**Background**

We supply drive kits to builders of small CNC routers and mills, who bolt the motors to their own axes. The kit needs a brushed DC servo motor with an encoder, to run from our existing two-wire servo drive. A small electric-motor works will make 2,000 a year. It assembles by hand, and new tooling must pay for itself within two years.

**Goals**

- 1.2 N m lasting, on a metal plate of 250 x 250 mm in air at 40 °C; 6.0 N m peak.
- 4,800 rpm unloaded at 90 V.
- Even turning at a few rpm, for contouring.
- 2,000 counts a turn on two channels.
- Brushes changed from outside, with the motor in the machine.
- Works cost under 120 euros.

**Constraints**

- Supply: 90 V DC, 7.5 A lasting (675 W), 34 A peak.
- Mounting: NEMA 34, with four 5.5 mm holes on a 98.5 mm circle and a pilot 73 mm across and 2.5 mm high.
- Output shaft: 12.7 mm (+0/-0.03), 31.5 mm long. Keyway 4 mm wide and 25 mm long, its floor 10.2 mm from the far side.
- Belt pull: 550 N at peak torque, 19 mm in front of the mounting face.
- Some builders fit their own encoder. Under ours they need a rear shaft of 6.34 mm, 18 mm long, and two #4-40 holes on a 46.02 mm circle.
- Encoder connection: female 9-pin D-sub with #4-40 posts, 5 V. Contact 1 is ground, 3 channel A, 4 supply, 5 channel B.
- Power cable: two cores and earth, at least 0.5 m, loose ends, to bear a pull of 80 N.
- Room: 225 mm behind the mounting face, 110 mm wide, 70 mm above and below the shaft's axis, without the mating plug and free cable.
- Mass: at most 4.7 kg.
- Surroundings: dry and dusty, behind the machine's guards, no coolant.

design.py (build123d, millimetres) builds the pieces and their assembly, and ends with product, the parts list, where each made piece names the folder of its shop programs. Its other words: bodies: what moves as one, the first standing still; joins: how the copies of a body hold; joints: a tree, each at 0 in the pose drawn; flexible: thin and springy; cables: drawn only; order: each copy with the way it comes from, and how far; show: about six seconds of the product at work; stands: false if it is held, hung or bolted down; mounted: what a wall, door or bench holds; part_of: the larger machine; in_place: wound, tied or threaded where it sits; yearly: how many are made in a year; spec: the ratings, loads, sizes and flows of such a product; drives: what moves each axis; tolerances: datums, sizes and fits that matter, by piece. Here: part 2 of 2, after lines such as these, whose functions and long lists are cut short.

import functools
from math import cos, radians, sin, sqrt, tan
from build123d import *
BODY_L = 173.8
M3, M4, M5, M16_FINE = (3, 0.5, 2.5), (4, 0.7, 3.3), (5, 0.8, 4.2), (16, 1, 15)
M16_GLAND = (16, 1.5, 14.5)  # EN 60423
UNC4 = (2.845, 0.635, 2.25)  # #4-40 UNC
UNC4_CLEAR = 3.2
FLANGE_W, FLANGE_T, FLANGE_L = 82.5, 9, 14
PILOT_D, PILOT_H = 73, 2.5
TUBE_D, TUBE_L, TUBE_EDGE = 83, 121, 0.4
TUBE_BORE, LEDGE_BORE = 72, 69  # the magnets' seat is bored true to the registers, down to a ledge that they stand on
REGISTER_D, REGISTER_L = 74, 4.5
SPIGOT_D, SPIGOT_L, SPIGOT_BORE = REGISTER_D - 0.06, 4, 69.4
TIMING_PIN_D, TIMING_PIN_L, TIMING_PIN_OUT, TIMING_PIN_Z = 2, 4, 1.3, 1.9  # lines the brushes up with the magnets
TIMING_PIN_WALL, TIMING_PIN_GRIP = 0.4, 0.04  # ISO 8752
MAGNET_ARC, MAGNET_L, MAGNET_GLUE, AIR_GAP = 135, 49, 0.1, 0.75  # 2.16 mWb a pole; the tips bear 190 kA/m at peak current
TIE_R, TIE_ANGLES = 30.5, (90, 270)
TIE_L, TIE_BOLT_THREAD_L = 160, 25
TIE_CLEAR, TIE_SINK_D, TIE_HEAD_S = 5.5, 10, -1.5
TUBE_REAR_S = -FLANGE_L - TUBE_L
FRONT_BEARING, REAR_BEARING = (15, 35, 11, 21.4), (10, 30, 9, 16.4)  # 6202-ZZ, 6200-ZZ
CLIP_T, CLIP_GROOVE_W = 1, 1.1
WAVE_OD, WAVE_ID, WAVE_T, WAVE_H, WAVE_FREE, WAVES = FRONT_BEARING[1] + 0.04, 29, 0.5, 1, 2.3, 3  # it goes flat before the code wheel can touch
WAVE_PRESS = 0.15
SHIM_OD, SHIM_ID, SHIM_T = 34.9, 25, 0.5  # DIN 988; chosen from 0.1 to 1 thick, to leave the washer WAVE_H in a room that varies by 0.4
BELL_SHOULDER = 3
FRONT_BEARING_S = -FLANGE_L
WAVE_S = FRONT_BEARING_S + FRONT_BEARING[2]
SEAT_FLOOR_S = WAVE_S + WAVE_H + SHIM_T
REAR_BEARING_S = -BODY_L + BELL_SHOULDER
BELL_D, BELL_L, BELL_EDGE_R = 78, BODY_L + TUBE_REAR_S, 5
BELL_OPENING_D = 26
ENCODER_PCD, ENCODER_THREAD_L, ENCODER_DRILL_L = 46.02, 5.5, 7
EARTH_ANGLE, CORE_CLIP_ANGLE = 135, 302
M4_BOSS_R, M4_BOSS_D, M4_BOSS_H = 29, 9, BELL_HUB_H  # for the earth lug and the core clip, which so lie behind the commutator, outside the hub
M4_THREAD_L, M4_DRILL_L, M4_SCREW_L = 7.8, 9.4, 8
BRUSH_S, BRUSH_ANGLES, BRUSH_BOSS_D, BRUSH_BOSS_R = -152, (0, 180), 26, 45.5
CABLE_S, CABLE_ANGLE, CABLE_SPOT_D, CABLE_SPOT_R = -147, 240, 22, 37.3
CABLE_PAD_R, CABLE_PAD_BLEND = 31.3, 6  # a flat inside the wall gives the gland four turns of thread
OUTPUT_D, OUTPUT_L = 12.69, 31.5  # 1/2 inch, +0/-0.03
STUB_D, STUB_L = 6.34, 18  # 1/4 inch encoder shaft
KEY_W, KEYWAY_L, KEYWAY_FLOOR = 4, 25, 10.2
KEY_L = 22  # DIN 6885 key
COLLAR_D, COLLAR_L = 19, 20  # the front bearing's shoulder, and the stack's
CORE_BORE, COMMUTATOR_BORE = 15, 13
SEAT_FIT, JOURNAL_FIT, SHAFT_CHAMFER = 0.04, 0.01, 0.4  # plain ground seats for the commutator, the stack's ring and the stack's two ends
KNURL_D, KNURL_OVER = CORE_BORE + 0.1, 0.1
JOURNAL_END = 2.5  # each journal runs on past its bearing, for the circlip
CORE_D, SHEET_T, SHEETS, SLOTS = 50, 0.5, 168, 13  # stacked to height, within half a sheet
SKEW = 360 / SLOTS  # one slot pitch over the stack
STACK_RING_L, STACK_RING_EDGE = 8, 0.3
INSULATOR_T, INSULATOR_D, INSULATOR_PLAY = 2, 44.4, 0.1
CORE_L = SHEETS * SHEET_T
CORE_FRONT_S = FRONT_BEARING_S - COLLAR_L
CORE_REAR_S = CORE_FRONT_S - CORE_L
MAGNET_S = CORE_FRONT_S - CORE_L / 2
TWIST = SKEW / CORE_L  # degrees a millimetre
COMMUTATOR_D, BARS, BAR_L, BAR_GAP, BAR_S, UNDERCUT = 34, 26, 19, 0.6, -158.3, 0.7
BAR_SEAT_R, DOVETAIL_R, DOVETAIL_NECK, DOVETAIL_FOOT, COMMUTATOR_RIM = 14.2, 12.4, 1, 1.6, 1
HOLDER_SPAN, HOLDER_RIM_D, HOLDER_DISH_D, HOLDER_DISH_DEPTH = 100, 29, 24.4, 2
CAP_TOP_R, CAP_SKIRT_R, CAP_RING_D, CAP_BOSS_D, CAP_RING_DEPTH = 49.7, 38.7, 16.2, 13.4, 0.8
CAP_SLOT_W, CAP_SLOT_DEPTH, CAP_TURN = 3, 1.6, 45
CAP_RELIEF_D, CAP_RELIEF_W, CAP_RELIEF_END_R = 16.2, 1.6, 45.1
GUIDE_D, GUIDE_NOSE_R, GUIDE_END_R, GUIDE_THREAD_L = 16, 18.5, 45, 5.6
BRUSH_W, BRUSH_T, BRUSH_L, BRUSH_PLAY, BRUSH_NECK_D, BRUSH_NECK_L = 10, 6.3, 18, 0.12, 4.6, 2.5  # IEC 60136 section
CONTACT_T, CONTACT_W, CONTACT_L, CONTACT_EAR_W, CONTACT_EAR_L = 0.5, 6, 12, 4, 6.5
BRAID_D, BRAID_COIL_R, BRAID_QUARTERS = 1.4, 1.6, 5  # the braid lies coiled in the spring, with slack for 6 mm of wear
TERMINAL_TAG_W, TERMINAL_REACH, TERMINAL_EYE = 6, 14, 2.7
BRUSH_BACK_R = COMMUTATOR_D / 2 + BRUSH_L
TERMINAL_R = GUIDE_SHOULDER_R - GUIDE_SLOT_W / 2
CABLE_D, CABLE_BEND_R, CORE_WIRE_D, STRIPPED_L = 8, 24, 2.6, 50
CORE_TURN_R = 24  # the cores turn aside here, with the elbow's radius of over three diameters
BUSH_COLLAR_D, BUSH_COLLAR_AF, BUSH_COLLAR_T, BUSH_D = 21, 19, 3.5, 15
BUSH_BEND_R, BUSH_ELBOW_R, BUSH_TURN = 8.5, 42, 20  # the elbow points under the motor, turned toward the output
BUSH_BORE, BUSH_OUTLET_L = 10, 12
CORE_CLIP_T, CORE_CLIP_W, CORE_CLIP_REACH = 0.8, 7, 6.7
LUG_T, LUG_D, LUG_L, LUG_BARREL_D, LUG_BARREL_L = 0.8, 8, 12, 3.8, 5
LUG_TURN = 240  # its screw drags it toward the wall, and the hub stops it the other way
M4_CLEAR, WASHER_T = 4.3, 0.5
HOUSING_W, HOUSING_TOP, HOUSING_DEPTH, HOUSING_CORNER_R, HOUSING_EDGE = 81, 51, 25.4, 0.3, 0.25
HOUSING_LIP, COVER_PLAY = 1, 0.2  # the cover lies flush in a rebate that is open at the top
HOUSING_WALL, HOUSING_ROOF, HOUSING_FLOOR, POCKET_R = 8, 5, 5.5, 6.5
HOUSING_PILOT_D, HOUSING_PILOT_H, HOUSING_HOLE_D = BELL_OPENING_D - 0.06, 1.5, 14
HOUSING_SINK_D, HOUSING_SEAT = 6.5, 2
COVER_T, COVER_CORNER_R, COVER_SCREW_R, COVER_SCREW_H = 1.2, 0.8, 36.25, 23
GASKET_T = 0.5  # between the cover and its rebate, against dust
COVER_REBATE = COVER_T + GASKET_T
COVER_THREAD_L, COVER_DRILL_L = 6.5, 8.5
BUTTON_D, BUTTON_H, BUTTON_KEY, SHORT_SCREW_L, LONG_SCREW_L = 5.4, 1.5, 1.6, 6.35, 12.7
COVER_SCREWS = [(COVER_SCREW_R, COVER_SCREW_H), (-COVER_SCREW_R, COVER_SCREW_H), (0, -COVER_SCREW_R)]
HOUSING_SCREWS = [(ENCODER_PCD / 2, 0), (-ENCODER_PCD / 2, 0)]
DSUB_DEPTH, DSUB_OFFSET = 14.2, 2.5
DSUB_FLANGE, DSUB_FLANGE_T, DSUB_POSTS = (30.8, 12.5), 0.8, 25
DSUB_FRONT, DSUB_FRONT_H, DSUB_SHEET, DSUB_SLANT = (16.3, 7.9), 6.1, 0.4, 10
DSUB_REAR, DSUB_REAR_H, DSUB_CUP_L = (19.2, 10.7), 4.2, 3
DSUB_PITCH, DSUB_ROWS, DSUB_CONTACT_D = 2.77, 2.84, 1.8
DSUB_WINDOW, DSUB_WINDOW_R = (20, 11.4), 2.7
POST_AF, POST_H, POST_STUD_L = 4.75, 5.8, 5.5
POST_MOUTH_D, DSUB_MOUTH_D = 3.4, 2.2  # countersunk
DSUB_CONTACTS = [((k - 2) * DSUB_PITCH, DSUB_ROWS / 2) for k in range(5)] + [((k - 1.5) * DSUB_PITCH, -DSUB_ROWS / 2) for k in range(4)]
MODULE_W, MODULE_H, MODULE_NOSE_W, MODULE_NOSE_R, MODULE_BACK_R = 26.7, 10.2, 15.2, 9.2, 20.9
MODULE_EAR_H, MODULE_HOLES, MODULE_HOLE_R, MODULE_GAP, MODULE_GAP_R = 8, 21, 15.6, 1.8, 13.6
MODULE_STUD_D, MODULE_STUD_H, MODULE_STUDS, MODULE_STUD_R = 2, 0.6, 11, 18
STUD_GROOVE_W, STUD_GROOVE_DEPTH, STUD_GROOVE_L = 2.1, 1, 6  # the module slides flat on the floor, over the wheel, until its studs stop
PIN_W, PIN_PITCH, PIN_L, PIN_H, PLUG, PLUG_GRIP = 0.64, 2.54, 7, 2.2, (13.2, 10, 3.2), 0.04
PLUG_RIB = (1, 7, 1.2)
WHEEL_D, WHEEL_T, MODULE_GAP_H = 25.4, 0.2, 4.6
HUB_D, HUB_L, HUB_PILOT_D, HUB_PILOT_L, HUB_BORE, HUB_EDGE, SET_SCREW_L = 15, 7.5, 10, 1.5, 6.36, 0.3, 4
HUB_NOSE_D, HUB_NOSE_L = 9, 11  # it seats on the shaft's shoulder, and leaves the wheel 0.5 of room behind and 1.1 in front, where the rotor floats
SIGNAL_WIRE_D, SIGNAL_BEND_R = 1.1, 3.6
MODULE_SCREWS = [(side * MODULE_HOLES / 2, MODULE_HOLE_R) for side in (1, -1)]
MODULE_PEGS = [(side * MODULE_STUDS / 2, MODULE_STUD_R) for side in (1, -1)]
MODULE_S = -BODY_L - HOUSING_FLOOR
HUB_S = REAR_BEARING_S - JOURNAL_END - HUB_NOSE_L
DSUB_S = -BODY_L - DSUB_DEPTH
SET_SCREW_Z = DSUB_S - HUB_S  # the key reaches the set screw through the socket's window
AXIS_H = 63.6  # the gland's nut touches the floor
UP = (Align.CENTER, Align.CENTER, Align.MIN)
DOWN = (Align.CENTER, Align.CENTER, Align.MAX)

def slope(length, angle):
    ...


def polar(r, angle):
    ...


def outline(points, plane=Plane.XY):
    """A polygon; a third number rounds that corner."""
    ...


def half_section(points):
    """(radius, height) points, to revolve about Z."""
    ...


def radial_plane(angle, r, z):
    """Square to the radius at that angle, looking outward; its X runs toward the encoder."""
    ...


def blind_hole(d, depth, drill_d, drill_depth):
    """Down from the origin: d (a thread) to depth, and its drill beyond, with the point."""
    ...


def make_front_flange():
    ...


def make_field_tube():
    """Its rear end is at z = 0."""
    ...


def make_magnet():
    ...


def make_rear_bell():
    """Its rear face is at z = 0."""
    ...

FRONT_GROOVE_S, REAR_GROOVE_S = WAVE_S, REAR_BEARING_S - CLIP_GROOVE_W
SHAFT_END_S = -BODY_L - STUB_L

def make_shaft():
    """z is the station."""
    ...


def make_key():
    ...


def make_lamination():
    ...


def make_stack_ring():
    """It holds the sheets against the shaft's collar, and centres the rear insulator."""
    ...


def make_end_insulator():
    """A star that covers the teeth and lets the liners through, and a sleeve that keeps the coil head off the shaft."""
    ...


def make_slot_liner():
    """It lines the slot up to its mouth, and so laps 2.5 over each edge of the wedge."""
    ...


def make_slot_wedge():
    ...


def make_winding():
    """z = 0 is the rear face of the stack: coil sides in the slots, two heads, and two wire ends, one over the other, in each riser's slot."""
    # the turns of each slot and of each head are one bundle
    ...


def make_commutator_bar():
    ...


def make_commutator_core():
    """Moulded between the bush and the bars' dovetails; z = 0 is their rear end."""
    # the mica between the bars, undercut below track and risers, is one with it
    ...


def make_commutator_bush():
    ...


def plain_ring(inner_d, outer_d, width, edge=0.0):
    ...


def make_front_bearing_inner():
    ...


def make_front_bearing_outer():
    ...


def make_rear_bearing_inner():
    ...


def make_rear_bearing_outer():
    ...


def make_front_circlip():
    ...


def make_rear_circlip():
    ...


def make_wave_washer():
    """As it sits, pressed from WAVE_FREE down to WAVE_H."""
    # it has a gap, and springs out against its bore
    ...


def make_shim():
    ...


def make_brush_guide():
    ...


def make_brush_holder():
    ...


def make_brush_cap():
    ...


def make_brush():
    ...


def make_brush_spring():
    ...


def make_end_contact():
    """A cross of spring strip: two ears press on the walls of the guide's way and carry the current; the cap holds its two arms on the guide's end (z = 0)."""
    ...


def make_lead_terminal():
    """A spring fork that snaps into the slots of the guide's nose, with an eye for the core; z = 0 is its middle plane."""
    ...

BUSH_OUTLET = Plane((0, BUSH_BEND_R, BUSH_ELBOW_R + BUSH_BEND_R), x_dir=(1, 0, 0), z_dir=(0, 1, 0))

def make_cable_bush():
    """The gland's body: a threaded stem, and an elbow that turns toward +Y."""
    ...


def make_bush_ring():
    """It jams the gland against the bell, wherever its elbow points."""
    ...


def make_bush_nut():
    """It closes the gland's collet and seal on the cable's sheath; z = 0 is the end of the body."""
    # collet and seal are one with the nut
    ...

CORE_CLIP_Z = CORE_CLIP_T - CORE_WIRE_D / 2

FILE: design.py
def make_core_clip():
    """A P-clip: both ends of its band lie under the screw, and its loop hangs beside the boss, along +X."""
    with BuildPart() as clip:
        with BuildSketch():
            Circle(CORE_CLIP_W / 2)
            Rectangle(CORE_CLIP_REACH, CORE_CLIP_W, align=(Align.MIN, Align.CENTER))
            Circle(M4_CLEAR / 2, mode=Mode.SUBTRACT)
        extrude(amount=2 * CORE_CLIP_T)
        with Locations(Plane((CORE_CLIP_REACH, 0, CORE_CLIP_Z), z_dir=(0, 1, 0))):
            Cylinder(CORE_WIRE_D / 2 + CORE_CLIP_T, CORE_CLIP_W)
            Cylinder(CORE_WIRE_D / 2, CORE_CLIP_W, mode=Mode.SUBTRACT)
    return clip.part


LUG_BARREL_Z = LUG_T + 0.1 - LUG_BARREL_D / 2  # the barrel hangs beside the boss


def make_earth_lug():
    with BuildPart() as lug:
        with BuildSketch():
            Circle(LUG_D / 2)
            Rectangle(LUG_L - LUG_BARREL_L + 1, LUG_BARREL_D - 1, align=(Align.MIN, Align.CENTER))
            Circle(M4_CLEAR / 2, mode=Mode.SUBTRACT)
        extrude(amount=LUG_T)
        with Locations(Plane((LUG_L, 0, LUG_BARREL_Z), z_dir=(1, 0, 0))):
            Cylinder(LUG_BARREL_D / 2, LUG_BARREL_L, align=DOWN)
            Cylinder(CORE_WIRE_D / 2, LUG_BARREL_L, align=DOWN, mode=Mode.SUBTRACT)
    return lug.part


# ---------------------------------------------------------------- encoder


def d_outline(r, top, corner_r):
    """Flat top, straight sides, round bottom."""
    with BuildSketch() as sketch:
        with BuildLine():
            ThreePointArc((-r, 0), (0, -r), (r, 0))
            Polyline((r, 0), (r, top), (-r, top), (-r, 0))
        make_face()
        fillet(sketch.vertices().group_by(Axis.Y)[-1], corner_r)
    return sketch.sketch


def make_encoder_housing():
    """z = 0 lies on the bell; the pocket opens toward -Z."""
    roof = Plane((DSUB_OFFSET, HOUSING_TOP, -DSUB_DEPTH), x_dir=(1, 0, 0), z_dir=(0, 1, 0))
    with BuildPart() as housing:
        extrude(d_outline(HOUSING_W / 2, HOUSING_TOP, HOUSING_CORNER_R), -HOUSING_DEPTH)
        chamfer(housing.edges().group_by(Axis.Z)[-1], HOUSING_EDGE)
        extrude(Pos(0, 0, -HOUSING_FLOOR) * d_outline(HOUSING_W / 2 - HOUSING_WALL, HOUSING_TOP - HOUSING_ROOF, POCKET_R), -HOUSING_DEPTH, mode=Mode.SUBTRACT)
        extrude(Pos(0, 0, COVER_REBATE - HOUSING_DEPTH) * d_outline(HOUSING_W / 2 - HOUSING_LIP, HOUSING_TOP + POCKET_R, POCKET_R), -COVER_REBATE, mode=Mode.SUBTRACT)
        Cylinder(HOUSING_PILOT_D / 2, HOUSING_PILOT_H, align=UP)
        chamfer(housing.edges().group_by(Axis.Z)[-1], HOUSING_EDGE)
        Hole(HOUSING_HOLE_D / 2)
        with Locations(*[Pos(*xy, -HOUSING_FLOOR) * Rot(180, 0, 0) for xy in HOUSING_SCREWS]):
            CounterBoreHole(UNC4_CLEAR / 2, HOUSING_SINK_D / 2, HOUSING_FLOOR - HOUSING_SEAT)
        with Locations(*MODULE_SCREWS):
            Hole(UNC4[0] / 2, HOUSING_FLOOR)
        with BuildSketch(Plane.XY.offset(-HOUSING_FLOOR)):
            with Locations(*[(x, y + STUD_GROOVE_L / 2) for x, y in MODULE_PEGS]):
                SlotCenterToCenter(STUD_GROOVE_L, STUD_GROOVE_W, rotation=90)
        extrude(amount=STUD_GROOVE_DEPTH, mode=Mode.SUBTRACT)
        with Locations(*[Pos(*xy, COVER_REBATE - HOUSING_DEPTH) * Rot(180, 0, 0) for xy in COVER_SCREWS]):
            add(blind_hole(UNC4[0], COVER_THREAD_L, UNC4[2], COVER_DRILL_L), mode=Mode.SUBTRACT)
        with BuildSketch(roof):
            RectangleRounded(*DSUB_WINDOW, DSUB_WINDOW_R)
            with GridLocations(DSUB_POSTS, 0, 2, 1):
                Circle(UNC4[0] / 2)
        extrude(amount=-HOUSING_ROOF, mode=Mode.SUBTRACT)
    return housing.part


def make_encoder_cover():
    with BuildPart() as cover:
        with BuildSketch():
            add(d_outline(HOUSING_W / 2 - HOUSING_LIP - COVER_PLAY, HOUSING_TOP, COVER_CORNER_R))
            with Locations(*COVER_SCREWS):
                Circle(UNC4_CLEAR / 2, mode=Mode.SUBTRACT)
        extrude(amount=COVER_T)
    return cover.part


def make_encoder_gasket():
    """It has the cover's outline, and leaves the housing's pocket open."""
    with BuildPart() as gasket:
        with BuildSketch():
            add(d_outline(HOUSING_W / 2 - HOUSING_LIP - COVER_PLAY, HOUSING_TOP, COVER_CORNER_R))
            add(d_outline(HOUSING_W / 2 - HOUSING_WALL, HOUSING_TOP - HOUSING_ROOF, POCKET_R), mode=Mode.SUBTRACT)
            with Locations(*COVER_SCREWS):
                Circle(UNC4_CLEAR / 2, mode=Mode.SUBTRACT)
        extrude(amount=GASKET_T)
    return gasket.part


def hub_contour():
    """(radius, z) from the wheel hub's nose to its rim."""
    nose, pilot, c = HUB_NOSE_D / 2, HUB_PILOT_D / 2, HUB_EDGE
    return [(nose - c, HUB_NOSE_L), (nose, HUB_NOSE_L - c), (nose, HUB_PILOT_L + pilot - nose), (pilot, HUB_PILOT_L), (pilot, 0), (HUB_D / 2, 0)]


def make_wheel_hub():
    """z = 0 is the face that carries the code wheel."""
    bore = HUB_BORE / 2
    with BuildPart() as hub:
        revolve(half_section([(bore + HUB_EDGE, HUB_NOSE_L), *hub_contour(), (HUB_D / 2, -HUB_L), (bore, -HUB_L), (bore, HUB_NOSE_L - HUB_EDGE)]), Axis.Z)
        with Locations(radial_plane(90, 0, SET_SCREW_Z)):
            Cylinder(M3[0] / 2, HUB_D, align=UP, mode=Mode.SUBTRACT)
    return hub.part


def make_code_wheel():
    with BuildPart() as wheel:
        with BuildSketch():
            Circle(WHEEL_D / 2)
            Circle(HUB_PILOT_D / 2 + 0.02, mode=Mode.SUBTRACT)
        extrude(amount=WHEEL_T)
    return wheel.part


def make_encoder_module():
    """A C-shaped reader; z = 0 lies on the housing's floor, and the origin on the shaft's axis."""
    depth = MODULE_BACK_R - MODULE_NOSE_R
    with BuildPart() as module:
        with BuildSketch():
            with Locations((0, MODULE_HOLE_R)):
                SlotOverall(MODULE_W, MODULE_W - MODULE_HOLES)
            with Locations(*MODULE_SCREWS):
                Circle(UNC4_CLEAR / 2 - 0.1, mode=Mode.SUBTRACT)
        extrude(amount=-MODULE_EAR_H)
        with BuildSketch():
            with Locations((0, MODULE_NOSE_R + depth / 2)):
                RectangleRounded(MODULE_NOSE_W, depth, 1)
        extrude(amount=-MODULE_H)
        with Locations((0, 0, -MODULE_GAP_H)):
            Box(MODULE_W, 2 * MODULE_GAP_R, MODULE_GAP, mode=Mode.SUBTRACT)
        with Locations(*MODULE_PEGS):
            Cylinder(MODULE_STUD_D / 2, MODULE_STUD_H, align=UP)
        with Locations((0, MODULE_BACK_R + PIN_L / 2, -PIN_H)):
            with GridLocations(PIN_PITCH, 0, 5, 1):
                Box(PIN_W, PIN_L, PIN_W)
    return module.part


def make_encoder_plug():
    """Its mouth is at y = 0; turned over, its two ribs meet the housing's floor."""
    with BuildPart() as plug:
        Box(*PLUG, align=(Align.CENTER, Align.MIN, Align.CENTER))
        with Locations((0, 0, -PLUG[2] / 2)):
            with GridLocations(PLUG[0] - PLUG_RIB[0], 0, 2, 1):
                Box(*PLUG_RIB, align=(Align.CENTER, Align.MIN, Align.MAX))
        with GridLocations(PIN_PITCH, 0, 5, 1):
            Box(PIN_W - PLUG_GRIP, PIN_L + 0.5, PIN_W - PLUG_GRIP, align=(Align.CENTER, Align.MIN, Align.CENTER), mode=Mode.SUBTRACT)
    return plug.part


def d_shell(length, width, inset=0.0):
    """The D of the socket, its long side toward +Y."""
    x, y, r = length / 2 - inset + 0.35, width / 2 - inset, 2.4 - inset
    return outline([(x, y, r), (-x, y, r), (-x + slope(2 * y, DSUB_SLANT), -y, r), (x - slope(2 * y, DSUB_SLANT), -y, r)])


def make_socket_shell():
    """z = 0 lies on the housing."""
    with BuildPart() as shell:
        with BuildSketch():
            RectangleRounded(*DSUB_FLANGE, 1.2)
            with GridLocations(DSUB_POSTS, 0, 2, 1):
                Circle(UNC4_CLEAR / 2, mode=Mode.SUBTRACT)
        extrude(amount=DSUB_FLANGE_T)
        extrude(d_shell(*DSUB_FRONT), DSUB_FLANGE_T + DSUB_FRONT_H, dir=(0, 0, 1))
        fillet([e for e in shell.edges().filter_by_position(Axis.Z, DSUB_FLANGE_T, DSUB_FLANGE_T) if abs(e.center().X) < DSUB_FRONT[0] / 2 + 1 and abs(e.center().Y) < DSUB_FRONT[1] / 2 + 1], 0.6)
        extrude(d_shell(*DSUB_REAR), DSUB_REAR_H, dir=(0, 0, -1))
        extrude(d_shell(*DSUB_FRONT, DSUB_SHEET), DSUB_FLANGE_T + DSUB_FRONT_H, dir=(0, 0, 1), mode=Mode.SUBTRACT)
        extrude(d_shell(*DSUB_REAR, DSUB_SHEET), DSUB_REAR_H, dir=(0, 0, -1), mode=Mode.SUBTRACT)
    return shell.part


def make_socket_insert():
    with BuildPart() as insert:
        extrude(d_shell(*DSUB_FRONT, DSUB_SHEET), DSUB_FLANGE_T + DSUB_FRONT_H, dir=(0, 0, 1))
        extrude(d_shell(*DSUB_REAR, DSUB_SHEET), DSUB_REAR_H, dir=(0, 0, -1))
        with Locations(*[(*xy, DSUB_FLANGE_T + DSUB_FRONT_H) for xy in DSUB_CONTACTS]):
            CounterSinkHole(DSUB_CONTACT_D / 2, DSUB_MOUTH_D / 2)
    return insert.part


def make_socket_contact():
    """A sleeve for the pin above, a solder cup below."""
    with BuildPart() as contact:
        with Locations((0, 0, -DSUB_REAR_H - DSUB_CUP_L)):
            Cylinder(DSUB_CONTACT_D / 2, DSUB_CUP_L + DSUB_REAR_H + DSUB_FRONT_H - 1, align=UP)
            Cylinder(SIGNAL_WIRE_D / 2, DSUB_CUP_L - 1, align=UP, mode=Mode.SUBTRACT)
        Cylinder(0.52, DSUB_FRONT_H, align=UP, mode=Mode.SUBTRACT)
    return contact.part


# ---------------------------------------------------------------- fasteners


def make_jack_post():
    corner = POST_AF / sqrt(3)
    with BuildPart() as post:
        with BuildSketch():
            RegularPolygon(corner, 6)
        extrude(amount=POST_H)
        revolve(half_section([(POST_AF / 2, POST_H), (corner + 0.2, POST_H - 0.35), (corner + 0.2, POST_H)]), Axis.Z, mode=Mode.SUBTRACT)
        Cylinder(UNC4[0] / 2, POST_STUD_L, align=DOWN)
        with Locations((0, 0, POST_H)):
            CounterSinkHole(UNC4[0] / 2, POST_MOUTH_D / 2, POST_H - 1)
    return post.part


def screw(d, length, head_d, head_h, rim, crown_d, key=0.0):
    """A domed head with a hexagon socket, or with a cross recess if there is no key."""
    with BuildPart() as part:
        with BuildSketch(Plane.XZ):
            with BuildLine():
                Polyline((crown_d / 2, head_h), (0, head_h), (0, -length), (0.38 * d, -length), (d / 2, 0.12 * d - length), (d / 2, 0), (head_d / 2, 0), (head_d / 2, rim))
                RadiusArc((head_d / 2, rim), (crown_d / 2, head_h), -0.45 * head_d)
            make_face()
        revolve(axis=Axis.Z)
        with BuildSketch(Plane.XY.offset(head_h)):
            if key:
                RegularPolygon(key / 2, 6, major_radius=False)
            else:
                Rectangle(d, d / 5)
                Rectangle(d / 5, d)
        extrude(amount=-0.65 * head_h, mode=Mode.SUBTRACT)
    return part.part


def make_tie_bolt():
    return screw(M5[0], TIE_L, 9.5, 3.7, 1.6, 5.7)


def make_earth_screw():
    return screw(M4[0], M4_SCREW_L, 8, 3.1, 1.3, 4.9)


def make_clip_screw():
    return make_earth_screw()


def make_button_screw(length=SHORT_SCREW_L):
    return screw(UNC4[0], length, BUTTON_D, BUTTON_H, 0.3, 2.4, BUTTON_KEY)


def make_module_screw():
    return make_button_screw(LONG_SCREW_L)


def make_set_screw():
    with BuildPart() as part:
        Cylinder(M3[0] / 2, SET_SCREW_L, align=DOWN)
        chamfer(part.edges().group_by(Axis.Z)[0], 0.36)
        with BuildSketch():
            RegularPolygon(0.75, 6, major_radius=False)
        extrude(amount=-1.56, mode=Mode.SUBTRACT)
    return part.part


def make_earth_washer():
    return plain_ring(M4_CLEAR, 9, WASHER_T)


def make_timing_pin():
    # a slotted spring pin, 2.3 across when free, with its slot shut
    return plain_ring(TIMING_PIN_D - 2 * TIMING_PIN_WALL, TIMING_PIN_D + TIMING_PIN_GRIP, TIMING_PIN_L, 0.2)


# ---------------------------------------------------------------- places


def on_axis(s, turn=0, u=0, v=0):
    """On the shaft's axis at station s, turned about it; u is toward the far side, v up."""
    return Pos(s, u, AXIS_H + v) * Plane.YZ.location * Rot(0, 0, turn)


def radial(s, angle, r=0):
    return on_axis(s) * radial_plane(angle, r, 0).location


def point(s, u=0, v=0):
    return [s, u, AXIS_H + v]


BACKWARD = Rot(180, 0, 0)
SOCKET = Plane(point(DSUB_S, DSUB_OFFSET, HOUSING_TOP), x_dir=(0, 1, 0), z_dir=(0, 0, 1)).location
EARTH_UV, CORE_CLIP_UV, M4_BOSS_S = polar(M4_BOSS_R, EARTH_ANGLE), polar(M4_BOSS_R, CORE_CLIP_ANGLE), -BODY_L + M4_BOSS_H
GLAND = radial(CABLE_S, CABLE_ANGLE) * Rot(0, 0, BUSH_TURN)
COVER_S = -BODY_L - HOUSING_DEPTH

if __name__ == "__main__":
    magnet, lamination, insulator, liner, wedge = make_magnet(), make_lamination(), make_end_insulator(), make_slot_liner(), make_slot_wedge()
    bar, tie_bolt, button, module_screw = make_commutator_bar(), make_tie_bolt(), make_button_screw(), make_module_screw()
    holder, guide, terminal, brush = make_brush_holder(), make_brush_guide(), make_lead_terminal(), make_brush()
    spring, end_contact, cap, contact, post = make_brush_spring(), make_end_contact(), make_brush_cap(), make_socket_contact(), make_jack_post()
    assembly = Compound(children=[
        on_axis(0) * make_front_flange(),  # Front flange-1
        on_axis(TUBE_REAR_S) * make_field_tube(),  # Field tube-1
        *[on_axis(s, angle) * magnet for angle in BRUSH_ANGLES for s in (MAGNET_S - MAGNET_L, MAGNET_S)],  # Magnet
        on_axis(-BODY_L) * make_rear_bell(),  # Rear bell-1
        radial(TUBE_REAR_S + TIMING_PIN_Z, 0, SPIGOT_D / 2 + TIMING_PIN_OUT - TIMING_PIN_L) * make_timing_pin(),  # Timing pin-1
        *[on_axis(TIE_HEAD_S, 45, *polar(TIE_R, angle)) * tie_bolt for angle in TIE_ANGLES],  # Tie bolt
        on_axis(0) * make_shaft(),  # Shaft-1
        radial(OUTPUT_L - KEYWAY_L + KEY_L / 2, 90, KEYWAY_FLOOR - OUTPUT_D / 2) * make_key(),  # Key-1
        *[on_axis(CORE_FRONT_S - (k + 1) * SHEET_T, SKEW * (1 - (k + 0.5) / SHEETS)) * lamination for k in range(SHEETS)],  # Lamination
        on_axis(CORE_REAR_S - STACK_RING_L) * make_stack_ring(),  # Stack ring-1
        on_axis(CORE_FRONT_S, TWIST * INSULATOR_T / 2) * insulator,  # End insulator-1
        on_axis(CORE_REAR_S, -TWIST * INSULATOR_T / 2) * BACKWARD * insulator,  # End insulator-2
        *[on_axis(CORE_REAR_S, k * SKEW) * liner for k in range(SLOTS)],  # Slot liner
        *[on_axis(CORE_REAR_S, k * SKEW) * wedge for k in range(SLOTS)],  # Slot wedge
        on_axis(CORE_REAR_S) * make_winding(),  # Armature winding-1
        on_axis(BAR_S - COMMUTATOR_RIM) * make_commutator_bush(),  # Commutator bush-1
        on_axis(BAR_S) * make_commutator_core(),  # Commutator core-1
        *[on_axis(BAR_S, k * 360 / BARS) * bar for k in range(BARS)],  # Commutator bar
        on_axis(FRONT_BEARING_S) * make_front_bearing_inner(),  # Front bearing inner-1
        on_axis(FRONT_BEARING_S) * make_front_bearing_outer(),  # Front bearing outer-1
        on_axis(REAR_BEARING_S) * make_rear_bearing_inner(),  # Rear bearing inner-1
        on_axis(REAR_BEARING_S) * make_rear_bearing_outer(),  # Rear bearing outer-1
        on_axis(FRONT_GROOVE_S) * make_front_circlip(),  # Front circlip-1
        on_axis(REAR_BEARING_S - CLIP_T) * make_rear_circlip(),  # Rear circlip-1
        on_axis(WAVE_S - WAVE_PRESS) * make_wave_washer(),  # Wave washer-1
        on_axis(SEAT_FLOOR_S - SHIM_T) * make_shim(),  # Shim-1
        *[radial(BRUSH_S, angle) * holder for angle in BRUSH_ANGLES],  # Brush holder
        *[radial(BRUSH_S, angle) * guide for angle in BRUSH_ANGLES],  # Brush guide
        *[radial(BRUSH_S, angle, TERMINAL_R) * Rot(angle, 0, 0) * terminal for angle in BRUSH_ANGLES],  # Lead terminal
        *[radial(BRUSH_S, angle) * brush for angle in BRUSH_ANGLES],  # Brush
        *[radial(BRUSH_S, angle, BRUSH_BACK_R) * spring for angle in BRUSH_ANGLES],  # Brush spring
        *[radial(BRUSH_S, angle, GUIDE_END_R) * end_contact for angle in BRUSH_ANGLES],  # End contact
        *[radial(BRUSH_S, angle) * Rot(0, 0, -CAP_TURN) * cap for angle in BRUSH_ANGLES],  # Brush cap
        GLAND * make_cable_bush(),  # Cable bush-1
        radial(CABLE_S, CABLE_ANGLE, CABLE_SPOT_R) * make_bush_ring(),  # Bush ring-1
        GLAND * BUSH_OUTLET.offset(BUSH_OUTLET_L).location * make_bush_nut(),  # Bush nut-1
        on_axis(M4_BOSS_S, LUG_TURN, *EARTH_UV) * make_earth_lug(),  # Earth lug-1
        on_axis(M4_BOSS_S + LUG_T, 0, *EARTH_UV) * make_earth_washer(),  # Earth washer-1
        on_axis(M4_BOSS_S + LUG_T + WASHER_T, 0, *EARTH_UV) * make_earth_screw(),  # Earth screw-1
        on_axis(M4_BOSS_S, CORE_CLIP_ANGLE + 180, *CORE_CLIP_UV) * make_core_clip(),  # Core clip-1
        on_axis(M4_BOSS_S + 2 * CORE_CLIP_T, 0, *CORE_CLIP_UV) * make_clip_screw(),  # Clip screw-1
        on_axis(-BODY_L) * make_encoder_housing(),  # Encoder housing-1
        *[on_axis(-BODY_L - HOUSING_SEAT, 0, *uv) * BACKWARD * button for uv in HOUSING_SCREWS],  # Housing screw
        on_axis(HUB_S) * make_wheel_hub(),  # Wheel hub-1
        on_axis(HUB_S) * make_code_wheel(),  # Code wheel-1
        radial(DSUB_S, 90, STUB_D / 2 + SET_SCREW_L) * make_set_screw(),  # Set screw-1
        on_axis(MODULE_S) * make_encoder_module(),  # Encoder module-1
        *[on_axis(MODULE_S - MODULE_EAR_H, 0, *uv) * BACKWARD * module_screw for uv in MODULE_SCREWS],  # Module screw
        on_axis(MODULE_S - PIN_H, 0, 0, MODULE_BACK_R) * make_encoder_plug(),  # Encoder plug-1
        SOCKET * make_socket_shell(),  # Socket shell-1
        SOCKET * make_socket_insert(),  # Socket insert-1
        *[SOCKET * Pos(*xy) * contact for xy in DSUB_CONTACTS],  # Socket contact
        *[SOCKET * Pos(side * DSUB_POSTS / 2, 0, DSUB_FLANGE_T) * post for side in (1, -1)],  # Jack post
        on_axis(COVER_S + COVER_T) * make_encoder_gasket(),  # Encoder gasket-1
        on_axis(COVER_S) * make_encoder_cover(),  # Encoder cover-1
        *[on_axis(COVER_S, 0, *uv) * BACKWARD * button for uv in COVER_SCREWS],  # Cover screw
    ])


def copies(name, count):
    return [f"{name}-{k + 1}" for k in range(count)]


def unc4(male, start, end):
    return {"male": male, "d": UNC4[0], "pitch": UNC4[1], "from": [0, 0, start], "to": [0, 0, end]}


def wire(d, finish, stops):
    """stops: a place (station, u, v) and the heading there."""
    return {"d": d, "finish": finish, "through": [["stator", point(*place), list(heading)] for place, heading in stops]}


def beside(s, angle, r, aside=0.0):
    """At station s, r out from the axis at that angle, then aside in the way that angles run."""
    (u, v), (du, dv) = polar(r, angle), polar(aside, angle + 90)
    return s, u + du, v + dv


def laid(corners, radius):
    """Stops along straight runs from corner to corner, with a bend of that radius at each."""
    places = [Vector(corner) for corner in corners]
    stops = [(places[0], places[1] - places[0])]
    for before, corner, after in zip(places, places[1:], places[2:]):
        come, go = (corner - before).normalized(), (after - corner).normalized()
        half = come.get_angle(go) / 2
        reach, rise = slope(radius, half), radius / cos(radians(half)) - radius
        stops += [(corner - come * reach, come), (corner + (go - come).normalized() * rise, come + go), (corner + go * reach, go)]
    return [(tuple(place), tuple(heading.normalized())) for place, heading in [*stops, (places[-1], places[-1] - places[-2])]]


OUTLET_R, SHEATH_END = BUSH_ELBOW_R + BUSH_BEND_R, BUSH_BEND_R + 2
FLOOR_V = CABLE_D / 2 - AXIS_H


def in_elbow(along, across=0.0):
    """On the gland's outlet: so far along it from the stem's axis, and across it."""
    aside, forward, _ = Vector(along, across).rotate(Axis.Z, BUSH_TURN)
    return Vector(beside(CABLE_S + forward, CABLE_ANGLE, OUTLET_R, aside))


def power_cable():
    """From behind the gland's collet down to the floor, and on along it."""
    start, heading = in_elbow(SHEATH_END), in_elbow(1) - in_elbow(0)
    landing = start + heading * (FLOOR_V - start.Z) / heading.Z
    fall = laid([start, landing, landing + Vector(heading.X, heading.Y) * CABLE_BEND_R], CABLE_BEND_R)[:-1]
    return wire(CABLE_D, "black rubber", [*fall, *[((*place, FLOOR_V), (*way, 0)) for place, way in CABLE_RUN]])


def power_core(lane, corners, aside=0.0):
    """From the sheath, round the gland's elbow beside its two fellows, and on round the corners."""
    across = lane * CORE_WIRE_D
    elbow = [in_elbow(SHEATH_END, across), in_elbow(0, across), beside(CABLE_S + across, CABLE_ANGLE, CORE_TURN_R, aside)]
    return wire(CORE_WIRE_D, CORE_COLOURS[lane], laid([*elbow, *corners], BUSH_BEND_R))


def braid(side):
    """From the brush's neck to the hole in the end contact."""
    start, end = BRUSH_BACK_R + BRUSH_NECK_L, GUIDE_END_R + CONTACT_T / 2
    rise = (end - start) / (BRAID_QUARTERS + 4)
    coil = []
    for k in range(BRAID_QUARTERS + 1):
        (s, v), (ds, dv) = polar(BRAID_COIL_R, 90 * k), polar(BRAID_COIL_R * radians(90), 90 * k + 90)
        coil.append(((BRUSH_S + s, side * (start + (k + 2) * rise), v), (ds, side * rise, dv)))
    return wire(BRAID_D, "copper", [((BRUSH_S, side * start, 0), (0, side, 0)), *coil, ((BRUSH_S, side * end, 0), (0, side, 0))])


def signal_wire(way, colour):
    """From the plug to its solder cup, in a loop that lets the plug be drawn; way counts from the middle one."""
    s, u, v, r = MODULE_S - PIN_H, way * PIN_PITCH, MODULE_BACK_R + PLUG[1], SIGNAL_BEND_R
    loop = [((s - k * r, u, v + r * sin(radians(90 * k))), heading) for k, heading in enumerate((ABOVE, REAR, BELOW, REAR, ABOVE))]
    return wire(SIGNAL_WIRE_D, f"{colour} plastic", [*loop, ((DSUB_S - DSUB_ROWS / 2, DSUB_OFFSET + way * DSUB_PITCH, HOUSING_TOP - DSUB_REAR_H - DSUB_CUP_L), ABOVE)])


# The black core goes down behind the commutator, between the hub and the lower tie boss, and through its clip; the earth core, the longest, passes behind the near holder.
CHANNEL_S, CHANNEL_R = M4_BOSS_S + CORE_CLIP_Z, M4_BOSS_R - CORE_CLIP_REACH
CHANNEL_TURN = slope(CHANNEL_R, (CORE_CLIP_ANGLE - TIE_ANGLES[1]) / 2)
RED_RUN = [(BRUSH_S, -TERMINAL_R, -TERMINAL_REACH)]
BLACK_RUN = [*[beside(CHANNEL_S, TIE_ANGLES[1], CHANNEL_R, side * CHANNEL_TURN) for side in (-0.7, 1)], beside(CHANNEL_S, CORE_CLIP_ANGLE, CHANNEL_R, BUSH_BEND_R),
             (BRUSH_S, TERMINAL_R, -TERMINAL_REACH)]
EARTH_RUN = [beside(CHANNEL_S - 2, 222, M4_BOSS_R), beside(CHANNEL_S - 2, 191, M4_BOSS_R + 2),
             *[(M4_BOSS_S + LUG_BARREL_Z, *(a + b for a, b in zip(EARTH_UV, polar(reach, LUG_TURN)))) for reach in (LUG_L + 4, LUG_L)]]
CABLE_RUN = [((-58, 126), (0.85, 1)), ((-12, 176), (1, 1)), ((30, 215), (1, 0.88)), ((69, 290), (0, 1)), ((-3, 360), (-1, 0)), ((-123, 360), (-1, 0))]  # on the floor
CABLE_END = CABLE_RUN[-1][0]
CORE_COLOURS = {1: "red plastic", -1: "black plastic", 0: "green plastic"}  # by lane
COMMUTATOR = ["Commutator bush-1", "Commutator core-1", *copies("Commutator bar", BARS)]
ROTOR_PIECES = ["Shaft-1", "Key-1", *copies("Lamination", SHEETS), "Stack ring-1", *copies("End insulator", 2), *copies("Slot liner", SLOTS), *copies("Slot wedge", SLOTS),
                "Armature winding-1", *COMMUTATOR, "Front bearing inner-1", "Rear bearing inner-1",
                "Front circlip-1", "Rear circlip-1", "Wheel hub-1", "Code wheel-1", "Set screw-1"]
FRONT, REAR, ABOVE, BELOW = [1, 0, 0], [-1, 0, 0], [0, 0, 1], [0, 0, -1]
SIDES = {1: [0, 1, 0], 2: [0, -1, 0]}
SOCKET_NAME = "D-sub socket DE-9 female, solder cups, 5 A"
COMMUTATOR_NAME = f"moulded riser commutator {COMMUTATOR_D} x {COMMUTATOR_BORE} x {BAR_L + 2 * COMMUTATOR_RIM}, {BARS} bars, mica undercut, steel bush H7"
GLAND_NAME = "elbow cable gland M16 x 1.5, long thread, with lock ring, for 5 to 8 mm cable, anchorage 100 N"
ALONG_SKEW = {"lead": CORE_L * SLOTS, "at": point(0)}

product = {
    "name": "Brushed DC servo motor with encoder, size 34",
    "yearly": 2000,
    "part_of": "CNC machine axis",
    "stands": False,
    "mounted": ["Front flange-1"],
    "pieces": {
        "Front flange": {"folder": "front_flange", "material": "aluminium A356", "finish": "aluminium"},
        "Field tube": {"folder": "field_tube", "material": "mild steel S235", "finish": "#1d1d1f paint"},  # wrinkle powder, as on the bell
        "Rear bell": {"folder": "rear_bell", "material": "aluminium A356", "finish": "#1d1d1f paint", "inside": "aluminium"},
        "Shaft": {"folder": "shaft", "material": "steel C45", "finish": "steel"},
        "Lamination": {"folder": "lamination", "material": "electrical steel M400-50A", "finish": "steel"},
        "End insulator": {"folder": "end_insulator", "material": "PPS-GF40", "finish": "#8a7350 plastic"},  # it carries the coil head, so it is class H like the wire; V0 by nature
        "Stack ring": {"folder": "stack_ring", "material": "free-cutting steel 11SMnPb30", "finish": "steel"},
        "Brush holder": {"folder": "brush_holder", "material": "bakelite", "finish": "black plastic"},

        "Brush guide": {"folder": "brush_guide", "material": "brass C360", "finish": "brass",
                        "threads": [{"male": True, "d": M16_FINE[0], "pitch": M16_FINE[1], "from": [0, 0, GUIDE_END_R], "to": [0, 0, GUIDE_END_R - GUIDE_THREAD_L]}]},
        "Brush cap": {"folder": "brush_cap", "material": "bakelite", "finish": "black plastic",
                      "threads": [{"male": False, "d": M16_FINE[0], "pitch": M16_FINE[1], "from": [0, 0, CAP_SKIRT_R], "to": [0, 0, CAP_RELIEF_END_R - CAP_RELIEF_W]}]},
        "Brush spring": {"folder": "brush_spring", "material": "stainless steel 304", "finish": "stainless steel"},
        "End contact": {"folder": "end_contact", "material": "phosphor bronze", "finish": "tin", "flexible": True},
        "Lead terminal": {"folder": "lead_terminal", "material": "phosphor bronze", "finish": "tin", "flexible": True},
        "Encoder housing": {"folder": "encoder_housing", "material": "aluminium 6061-T6", "finish": "#26272e anodised"},
        "Encoder cover": {"folder": "encoder_cover", "material": "aluminium 5052-H32", "finish": "#45474a anodised"},
        "Wheel hub": {"folder": "wheel_hub", "material": "aluminium 6061-T6", "finish": "aluminium"},
        "Magnet": {"bought": "ferrite arc magnet Y30H-2, Br 0.4 T, Hcj 320 kA/m, R35.9 x r25.75 x 49, 135 degrees", "material": "ferrite", "finish": "dark grey paint", "grams": 176},
        "Armature winding": {"bought": "enamelled copper wire 0.8 mm, class H, 78 m, wound as 26 coils of 10 turns for 90 V 7.5 A", "material": "copper", "finish": "copper", "grams": 355},
        "Commutator bar": {"bought": COMMUTATOR_NAME, "material": "copper", "finish": "copper", "grams": 2.1},
        "Commutator core": {"bought": COMMUTATOR_NAME, "material": "bakelite", "finish": "#3a2418 plastic", "grams": 14},
        "Commutator bush": {"bought": COMMUTATOR_NAME, "material": "steel", "finish": "steel", "grams": 11},
        "Slot liner": {"bought": "formed slot liner, aramid paper 0.25 mm", "material": "card", "finish": "#e6dcc0 plastic", "grams": 0.5},
        "Slot wedge": {"bought": "slot wedge, aramid board 0.5 mm", "material": "card", "finish": "#d8c9a0 plastic", "grams": 0.3},
        "Brush": {"bought": "carbon brush 6.3 x 10 x 18 with copper braid, 7.5 A", "material": "graphite", "finish": "dark grey paint", "grams": 3},
        "Front bearing inner": {"bought": "BEARING 6202"},
        "Front bearing outer": {"bought": "BEARING 6202"},
        "Rear bearing inner": {"bought": "BEARING 6200"},
        "Rear bearing outer": {"bought": "BEARING 6200"},
        "Front circlip": {"bought": "circlip DIN 471 15 x 1", "material": "spring steel", "finish": "blackened steel", "grams": 0.7, "flexible": True},
        "Rear circlip": {"bought": "circlip DIN 471 10 x 1", "material": "spring steel", "finish": "blackened steel", "grams": 0.35, "flexible": True},
        "Wave washer": {"bought": f"wave spring washer 35 x {WAVE_ID} x {WAVE_T} that clings in its bore, free height {WAVE_FREE}, 77 N at {WAVE_H}", "material": "spring steel", "finish": "blackened steel", "grams": 1.2, "flexible": True},
        "Shim": {"bought": f"shim ring DIN 988 {SHIM_ID} x 35 x {SHIM_T}", "material": "steel", "finish": "steel", "grams": 1.8},
        "Key": {"bought": "parallel key DIN 6885 A 4 x 4 x 22", "material": "steel C45", "finish": "steel", "grams": 2.6},
        "Timing pin": {"bought": "slotted spring pin ISO 8752 2 x 4", "material": "spring steel", "finish": "blackened steel", "grams": 0.06},
        "Tie bolt": {"bought": "motor through bolt M5 x 160, pan head with cross recess, class 8.8", "material": "steel", "finish": "zinc steel", "grams": 26,
                     "threads": [{"male": True, "d": M5[0], "pitch": M5[1], "from": [0, 0, -TIE_L], "to": [0, 0, TIE_BOLT_THREAD_L - TIE_L]}]},
        "Earth screw": {"bought": "ISO7045 M4x8"},
        "Earth washer": {"bought": "DIN137 M4"},
        "Earth lug": {"bought": "crimp ring terminal M4, 1.5 mm2", "material": "copper", "finish": "tin", "grams": 0.6},
        "Core clip": {"bought": "P-clip for a 2.6 mm core, M4, dip-coated steel", "material": "steel", "finish": "black plastic", "grams": 1},
        "Clip screw": {"bought": "ISO7045 M4x8"},  # set with thread lock
        "Cable bush": {"bought": GLAND_NAME, "material": "PA6", "finish": "black plastic", "grams": 4.2,
                       "threads": [{"male": True, "d": M16_GLAND[0], "pitch": M16_GLAND[1], "from": [0, 0, CABLE_PAD_R], "to": [0, 0, BUSH_ELBOW_R]}]},
        "Bush ring": {"bought": GLAND_NAME, "material": "PA6", "finish": "black plastic", "grams": 0.5,
                      "threads": [{"male": False, "d": M16_GLAND[0], "pitch": M16_GLAND[1], "from": [0, 0, 0], "to": [0, 0, BUSH_COLLAR_T]}]},
        "Bush nut": {"bought": GLAND_NAME, "material": "PA6", "finish": "black plastic", "grams": 2.5},
        "Encoder module": {"bought": "optical encoder module HEDS-9100, 500 lines, 2 channels, 5 V 40 mA", "material": "PBT-GF30", "finish": "black plastic", "grams": 3},
        "Code wheel": {"bought": "encoder code wheel, etched metal, 25.4 mm, 500 lines", "material": "stainless steel 304", "finish": "stainless steel", "grams": 0.6},
        "Encoder plug": {"bought": "keyed plug, 5 ways at 2.54 mm, crimp contacts", "material": "PA6", "finish": "white plastic", "grams": 0.6},
        "Encoder gasket": {"bought": "cover gasket, rubber-bound fibre sheet 0.5 mm, cut to shape", "material": "card", "finish": "#4a4f52 plastic", "grams": 1.5},
        "Set screw": {"bought": "ISO4026 M3x4"},  # set with thread lock
        "Socket shell": {"bought": SOCKET_NAME, "material": "steel DC01", "finish": "nickel", "grams": 3.1},
        "Socket insert": {"bought": SOCKET_NAME, "material": "PBT-GF30 V0", "finish": "black plastic", "grams": 1.8},
        "Socket contact": {"bought": SOCKET_NAME, "material": "phosphor bronze", "finish": "gold", "grams": 0.2},
        "Jack post": {"bought": "D-sub jack screw #4-40 UNC, 3/16 hexagon, thread lock", "material": "brass C360", "finish": "brass", "grams": 1,
                      "threads": [unc4(True, 0, -POST_STUD_L), unc4(False, POST_H, 1)]},
        "Housing screw": {"bought": "button head socket screw #4-40 x 1/4, thread lock", "material": "steel", "finish": "blackened steel", "grams": 0.5, "threads": [unc4(True, 0, -SHORT_SCREW_L)]},
        "Cover screw": {"bought": "button head socket screw #4-40 x 1/4, thread lock", "material": "steel", "finish": "blackened steel", "grams": 0.5, "threads": [unc4(True, 0, -SHORT_SCREW_L)]},
        "Module screw": {"bought": "button head socket screw #4-40 x 1/2, thread lock", "material": "steel", "finish": "blackened steel", "grams": 0.8, "threads": [unc4(True, 0, -LONG_SCREW_L)]},
    },
    "bodies": {"stator": ["Front flange-1"], "rotor": ROTOR_PIECES},
    "joins": [
        *[[name, "Field tube-1", "glue"] for name in copies("Magnet", 4)],
        ["Timing pin-1", "Rear bell-1", "press"],
        *[[name, "Shaft-1", "press"] for name in [*copies("Lamination", SHEETS), "Stack ring-1", "Commutator bush-1", "Front bearing inner-1", "Rear bearing inner-1"]],
        *[["Armature winding-1", name, "solder"] for name in copies("Commutator bar", BARS)],  # the wire ends are driven into the riser's slot, its lips peened, and the joint run with 300 C solder
        *[["Armature winding-1", name, "glue"] for name in [*copies("End insulator", 2), *copies("Slot liner", SLOTS), *copies("Slot wedge", SLOTS)]],  # trickled resin, class H
        ["Key-1", "Shaft-1", "rests"],  # a close fit, taped for shipping, until the machine's pulley shuts it in
        ["Wave washer-1", "Front flange-1", "press"],  # it only clings there by its own spring, and keeps the shim in
        ["Front circlip-1", "Shaft-1", "snap"],
        ["Rear circlip-1", "Shaft-1", "snap"],
        *[join for k in SIDES for join in ([f"Brush holder-{k}", f"Brush guide-{k}", "overmould"], [f"Brush holder-{k}", "Rear bell-1", "glue"], [f"Lead terminal-{k}", f"Brush guide-{k}", "snap"])],
        ["Code wheel-1", "Wheel hub-1", "glue"],
        ["Encoder gasket-1", "Encoder cover-1", "glue"],
        ["Encoder plug-1", "Encoder module-1", "press"],  # its contacts spring on the pins, and it pulls off by hand
    ],
    "joints": [{"name": "shaft", "type": "hinge", "on": "stator", "moves": "rotor", "at": point(0), "axis": FRONT}],
    # 4,800 rpm is where the back EMF reaches 90 V; brushes and friction leave about 4,700
    # 1.2 and 6.0 N m are what the brief asks; with magnets at 80 C the sums leave 1.04 and 5.2
    "drives": [{"joint": "shaft", "by": ["Magnet-1", "Armature winding-1"], "rated": 1.2, "peak": 6.0, "speed": 4800 * 6, "brake": False}],
    # Armature rail: up to 90 V DC, 7.5 A lasting and 34 A peak, from the servo drive in the machine's cabinet, which has the fuse, the current limit and the stop circuit.
    #   Power cable 3 x 1.5 mm2: the gland grips its sheath; red is soldered in the near lead terminal and black in the far one before these are snapped on;
    #   then guide, end contact, braid, brush, commutator and winding.
    #   The cores end on the hot brush guides: their insulation is cross-linked polyolefin for 150 C.
    #   The earth core, green and yellow, is crimped in the lug on a bare boss of the rear bell
    # Encoder rail: 5 V, 40 mA, from the same drive through the D-sub's row of five and the harness to the module:
    #   1 ground (black), 2 spare (white), 3 channel A (blue), 4 +5 V (red), 5 channel B (yellow).
    #   The socket is female, so its contact 1 is the one toward the far side (+Y); so is the module's pin 1.
    "cables": [
        power_cable(),
        power_core(1, RED_RUN),
        power_core(-1, BLACK_RUN, 2),
        power_core(0, EARTH_RUN),
        *[wire(CORE_WIRE_D, colour, [((CABLE_END[0], CABLE_END[1] + lane * CORE_WIRE_D, FLOOR_V), REAR),
                                     ((CABLE_END[0] - STRIPPED_L, CABLE_END[1] + lane * CABLE_D, CORE_WIRE_D / 2 - AXIS_H), REAR)]) for lane, colour in CORE_COLOURS.items()],
        *[braid(side) for side in (1, -1)],
        *[signal_wire(2 - k, colour) for k, colour in enumerate(("black", "white", "blue", "red", "yellow"))],
    ],
    "order": [
        # the sheets are stacked on a mandrel, with a slanted blade in one slot's mouth for the skew, and pressed on in one stroke, up to the collar
        {"group": "stack", "steps": [{"put": ["Lamination-1"]}, *[{"put": [name], "from": REAR, "travel": 5} for name in copies("Lamination", SHEETS)[1:]]]},
        {"group": "armature", "steps": [
            {"put": ["Shaft-1"]},
            {"put": ["@stack"], "from": REAR, "travel": 160},
            {"put": ["Stack ring-1"], "from": REAR, "travel": 76},
            {"put": ["End insulator-1"], "from": FRONT, "travel": 68},
            {"put": ["End insulator-2"], "from": REAR, "travel": 76},
            {"put": copies("Slot liner", SLOTS), "from": REAR, "travel": 92, **ALONG_SKEW},
            {"put": COMMUTATOR, "from": REAR, "travel": 56},  # up to its shoulder; the press tool lines a riser up with a slot
            {"put": ["Armature winding-1"], "in_place": "wound"},
            {"put": copies("Slot wedge", SLOTS), "from": FRONT, "travel": 106, **ALONG_SKEW},
            # here the armature is impregnated, its commutator skimmed, and the whole balanced
            {"put": ["Front bearing inner-1", "Front bearing outer-1"], "from": FRONT, "travel": 48},
            {"put": ["Front circlip-1"], "from": FRONT, "travel": 36},
            {"put": ["Rear bearing inner-1", "Rear bearing outer-1"], "from": REAR, "travel": 33},
            {"put": ["Rear circlip-1"], "from": REAR, "travel": 23},
        ]},
        {"group": "field", "steps": [
            {"put": ["Field tube-1"]},
            # a mandrel that is keyed in the timing notch sets their angle and presses them into the bore while the glue cures
            {"put": ["Magnet-1", "Magnet-3"], "from": FRONT, "travel": 113},
            {"put": ["Magnet-2", "Magnet-4"], "from": FRONT, "travel": 64},  # then the four are magnetised in the tube
        ]},
        # the brush holders are moulded round their guides, not pushed on
        *[{"group": f"holder {k}", "steps": [{"put": [f"Brush guide-{k}"]}, {"put": [f"Brush holder-{k}"], "from": SIDES[k], "travel": 22}]} for k in SIDES],
        {"put": ["Rear bell-1"]},
        {"put": ["Timing pin-1"], "from": SIDES[1], "travel": 8},
        {"put": ["Cable bush-1", "Bush ring-1", "Bush nut-1"], "from": [0, *polar(1, CABLE_ANGLE)], "travel": 12},
        {"put": ["Earth lug-1", "Core clip-1"], "from": FRONT, "travel": 36},
        {"put": ["Earth washer-1"], "from": FRONT, "travel": 34},
        {"put": ["Earth screw-1", "Clip screw-1"], "from": FRONT, "travel": 40},
        *[step for k, side in SIDES.items() for step in ({"put": [f"@holder {k}"], "from": side, "travel": 30}, {"put": [f"Lead terminal-{k}"], "from": FRONT, "travel": 32})],
        {"put": ["@armature"], "from": FRONT, "travel": 65},
        {"put": ["@field"], "from": FRONT, "travel": 170},
        {"group": "front end", "steps": [{"put": ["Front flange-1"]}, {"put": ["Shim-1"], "from": REAR, "travel": 18}, {"put": ["Wave washer-1"], "from": REAR, "travel": 18}]},
        {"put": ["@front end"], "from": FRONT, "travel": 52},
        {"put": copies("Tie bolt", 2), "from": FRONT, "travel": 168},
        {"put": ["Key-1"], "from": ABOVE, "travel": 10},
        # brush, spring and end contact go in as one, tied by the braid
        *[{"put": [f"{name}-{k}"], "from": side, "travel": travel} for k, side in SIDES.items() for name, travel in (("Brush", 36), ("Brush spring", 18), ("End contact", 15), ("Brush cap", 13))],
        {"put": ["Encoder housing-1"], "from": REAR, "travel": 22},
        {"put": copies("Housing screw", 2), "from": REAR, "travel": 32},
        {"group": "code wheel", "steps": [{"put": ["Wheel hub-1"]}, {"put": ["Code wheel-1"], "from": FRONT, "travel": 13}]},
        {"put": ["@code wheel"], "from": REAR, "travel": 28},
        {"put": ["Set screw-1"], "from": ABOVE, "travel": 50},
        {"put": ["Encoder module-1"], "path": [[0, 0, STUD_GROOVE_L], [-22, 0, 0]]},
        {"put": copies("Module screw", 2), "from": REAR, "travel": 26},
        {"put": ["Encoder plug-1"], "path": [[0, 0, PIN_L + 1], [-20, 0, 0]]},  # wired to the socket, it first passes the socket's window
        {"put": ["Socket shell-1", "Socket insert-1", *copies("Socket contact", 9)], "from": ABOVE, "travel": 10},
        {"put": copies("Jack post", 2), "from": ABOVE, "travel": 14},
        {"put": ["Encoder cover-1", "Encoder gasket-1"], "from": REAR, "travel": 10},
        {"put": copies("Cover screw", 3), "from": REAR, "travel": 10},
    ],
    "tolerances": {
        "Front flange": {"general": "ISO 2768-mK", "datums": [[*polar(FLANGE_W / 2, 45), 0], [PILOT_D / 2, 0, PILOT_H / 2]],
                         "features": [{"at": [PILOT_D / 2, 0, PILOT_H / 2], "size": "js8"},
                                      {"at": [SPIGOT_D / 2, 0, -FLANGE_L - SPIGOT_L / 2], "size": "h7", "position": 0.04},
                                      {"at": [FRONT_BEARING[1] / 2, 0, WAVE_S - FRONT_BEARING[2] / 2], "size": "H7", "position": 0.04, "ra": 0.8},
                                      {"at": [*polar(TUBE_D / 2 - 2, 45), -FLANGE_L], "place": 0.05},
                                      {"at": [FRONT_BEARING[1] / 2 - 2, 0, SEAT_FLOOR_S], "place": 0.05}]},
        "Rear bell": {"general": "ISO 2768-mK", "datums": [[0, BELL_D / 2 - 1, BELL_L], [0, SPIGOT_D / 2, BELL_L + SPIGOT_L / 2]],
                      "features": [{"at": [0, SPIGOT_D / 2, BELL_L + SPIGOT_L / 2], "size": "h7"},
                                   {"at": [0, REAR_BEARING[1] / 2, BELL_SHOULDER + REAR_BEARING[2] / 2], "size": "H7", "position": 0.03, "ra": 0.8},
                                   {"at": [0, BELL_OPENING_D / 2, BELL_SHOULDER / 2], "size": "H7", "position": 0.03},
                                   {"at": [0, REAR_BEARING[1] / 2 - 1, BELL_SHOULDER], "place": 0.05},
                                   {"at": [0, TIE_R, 0], "place": 0.05}]},
        "Field tube": {"general": "ISO 2768-mK", "datums": [[0, TUBE_D / 2 - 2, 0], [0, REGISTER_D / 2, REGISTER_L / 2]],
                       "features": [{"at": [0, REGISTER_D / 2, REGISTER_L / 2], "size": "H7"},
                                    {"at": [0, REGISTER_D / 2, TUBE_L - REGISTER_L / 2], "size": "H7", "position": 0.06},
                                    {"at": [0, TUBE_BORE / 2, TUBE_L / 2], "size": "H9", "position": 0.1},
                                    {"at": [0, TUBE_D / 2 - 2, TUBE_L], "place": 0.08}]},
        "Stack ring": {"general": "ISO 2768-mK", "features": [{"at": [0, CORE_BORE / 2, STACK_RING_L / 2], "size": "H7"}]},
        "Wheel hub": {"general": "ISO 2768-mK", "datums": [[0, HUB_NOSE_D / 2 - 0.7, HUB_NOSE_L], [HUB_BORE / 2, 0, 0]],
                      "features": [{"at": [HUB_BORE / 2, 0, 0], "size": "H7"}, {"at": [HUB_D / 2 - 1, 0, 0], "place": 0.05}]},
        "Encoder housing": {"general": "ISO 2768-mK", "datums": [[0, -ENCODER_PCD / 2, 0], [HOUSING_PILOT_D / 2, 0, HOUSING_PILOT_H / 2]],
                            "features": [{"at": [0, -ENCODER_PCD / 2, -HOUSING_FLOOR], "place": 0.1}]},
        "Shaft": {"general": "ISO 2768-mK", "datums": [[0, COMMUTATOR_BORE / 2 - 1, REAR_BEARING_S + REAR_BEARING[2]]],
                  "features": [{"at": [0, -OUTPUT_D / 2, OUTPUT_L / 2], "size": "h7", "ra": 0.8},
                               {"at": [0, STUB_D / 2, SHAFT_END_S + STUB_L / 2], "size": "js5", "ra": 0.4},
                               {"at": [0, (FRONT_BEARING[0] + JOURNAL_FIT) / 2, FRONT_BEARING_S + FRONT_BEARING[2] / 2], "size": "h5", "ra": 0.4},
                               {"at": [0, (REAR_BEARING[0] + JOURNAL_FIT) / 2, REAR_BEARING_S + REAR_BEARING[2] / 2], "size": "h5", "ra": 0.4},
                               {"at": [0, (CORE_BORE + SEAT_FIT) / 2, CORE_REAR_S - STACK_RING_L / 2], "size": "h6"},
                               {"at": [0, KNURL_D / 2, MAGNET_S], "size": [0, KNURL_OVER]},
                               {"at": [0, (COMMUTATOR_BORE + SEAT_FIT) / 2, BRUSH_S], "size": "h6", "ra": 0.8},
                               {"at": [0, COLLAR_D / 2 - 1, FRONT_BEARING_S], "place": 0.1},
                               {"at": [0, STUB_D / 2 + 0.7, REAR_BEARING_S - JOURNAL_END], "place": 0.05}]},
    },
    "show": [
        {"move": {"shaft": 90}, "seconds": 0.8},
        {"move": {"shaft": 180}, "seconds": 0.8},
        {"move": {"shaft": 1260}, "seconds": 2.2, "steady": True},
        {"move": {"shaft": 0}, "seconds": 2.2},
    ],
    "spec": {
        "grams": 4200,
        "size": [OUTPUT_L - COVER_S + BUTTON_H, HOLDER_SPAN, None],
        "volts": 90,
        "watts": 675,
        "rpm": 4800,
        "mates": [["Front flange-1", "NEMA 34"]],
        "loads": [{"joint": "shaft", "newton_metres": 6}, {"on": "Shaft-1", "newtons": 550, "way": [0, 0, -1], "at": point(OUTPUT_L - KEYWAY_L / 2)}],  # peak torque, and the belt's pull on a 27 mm pulley at that torque
    },
}
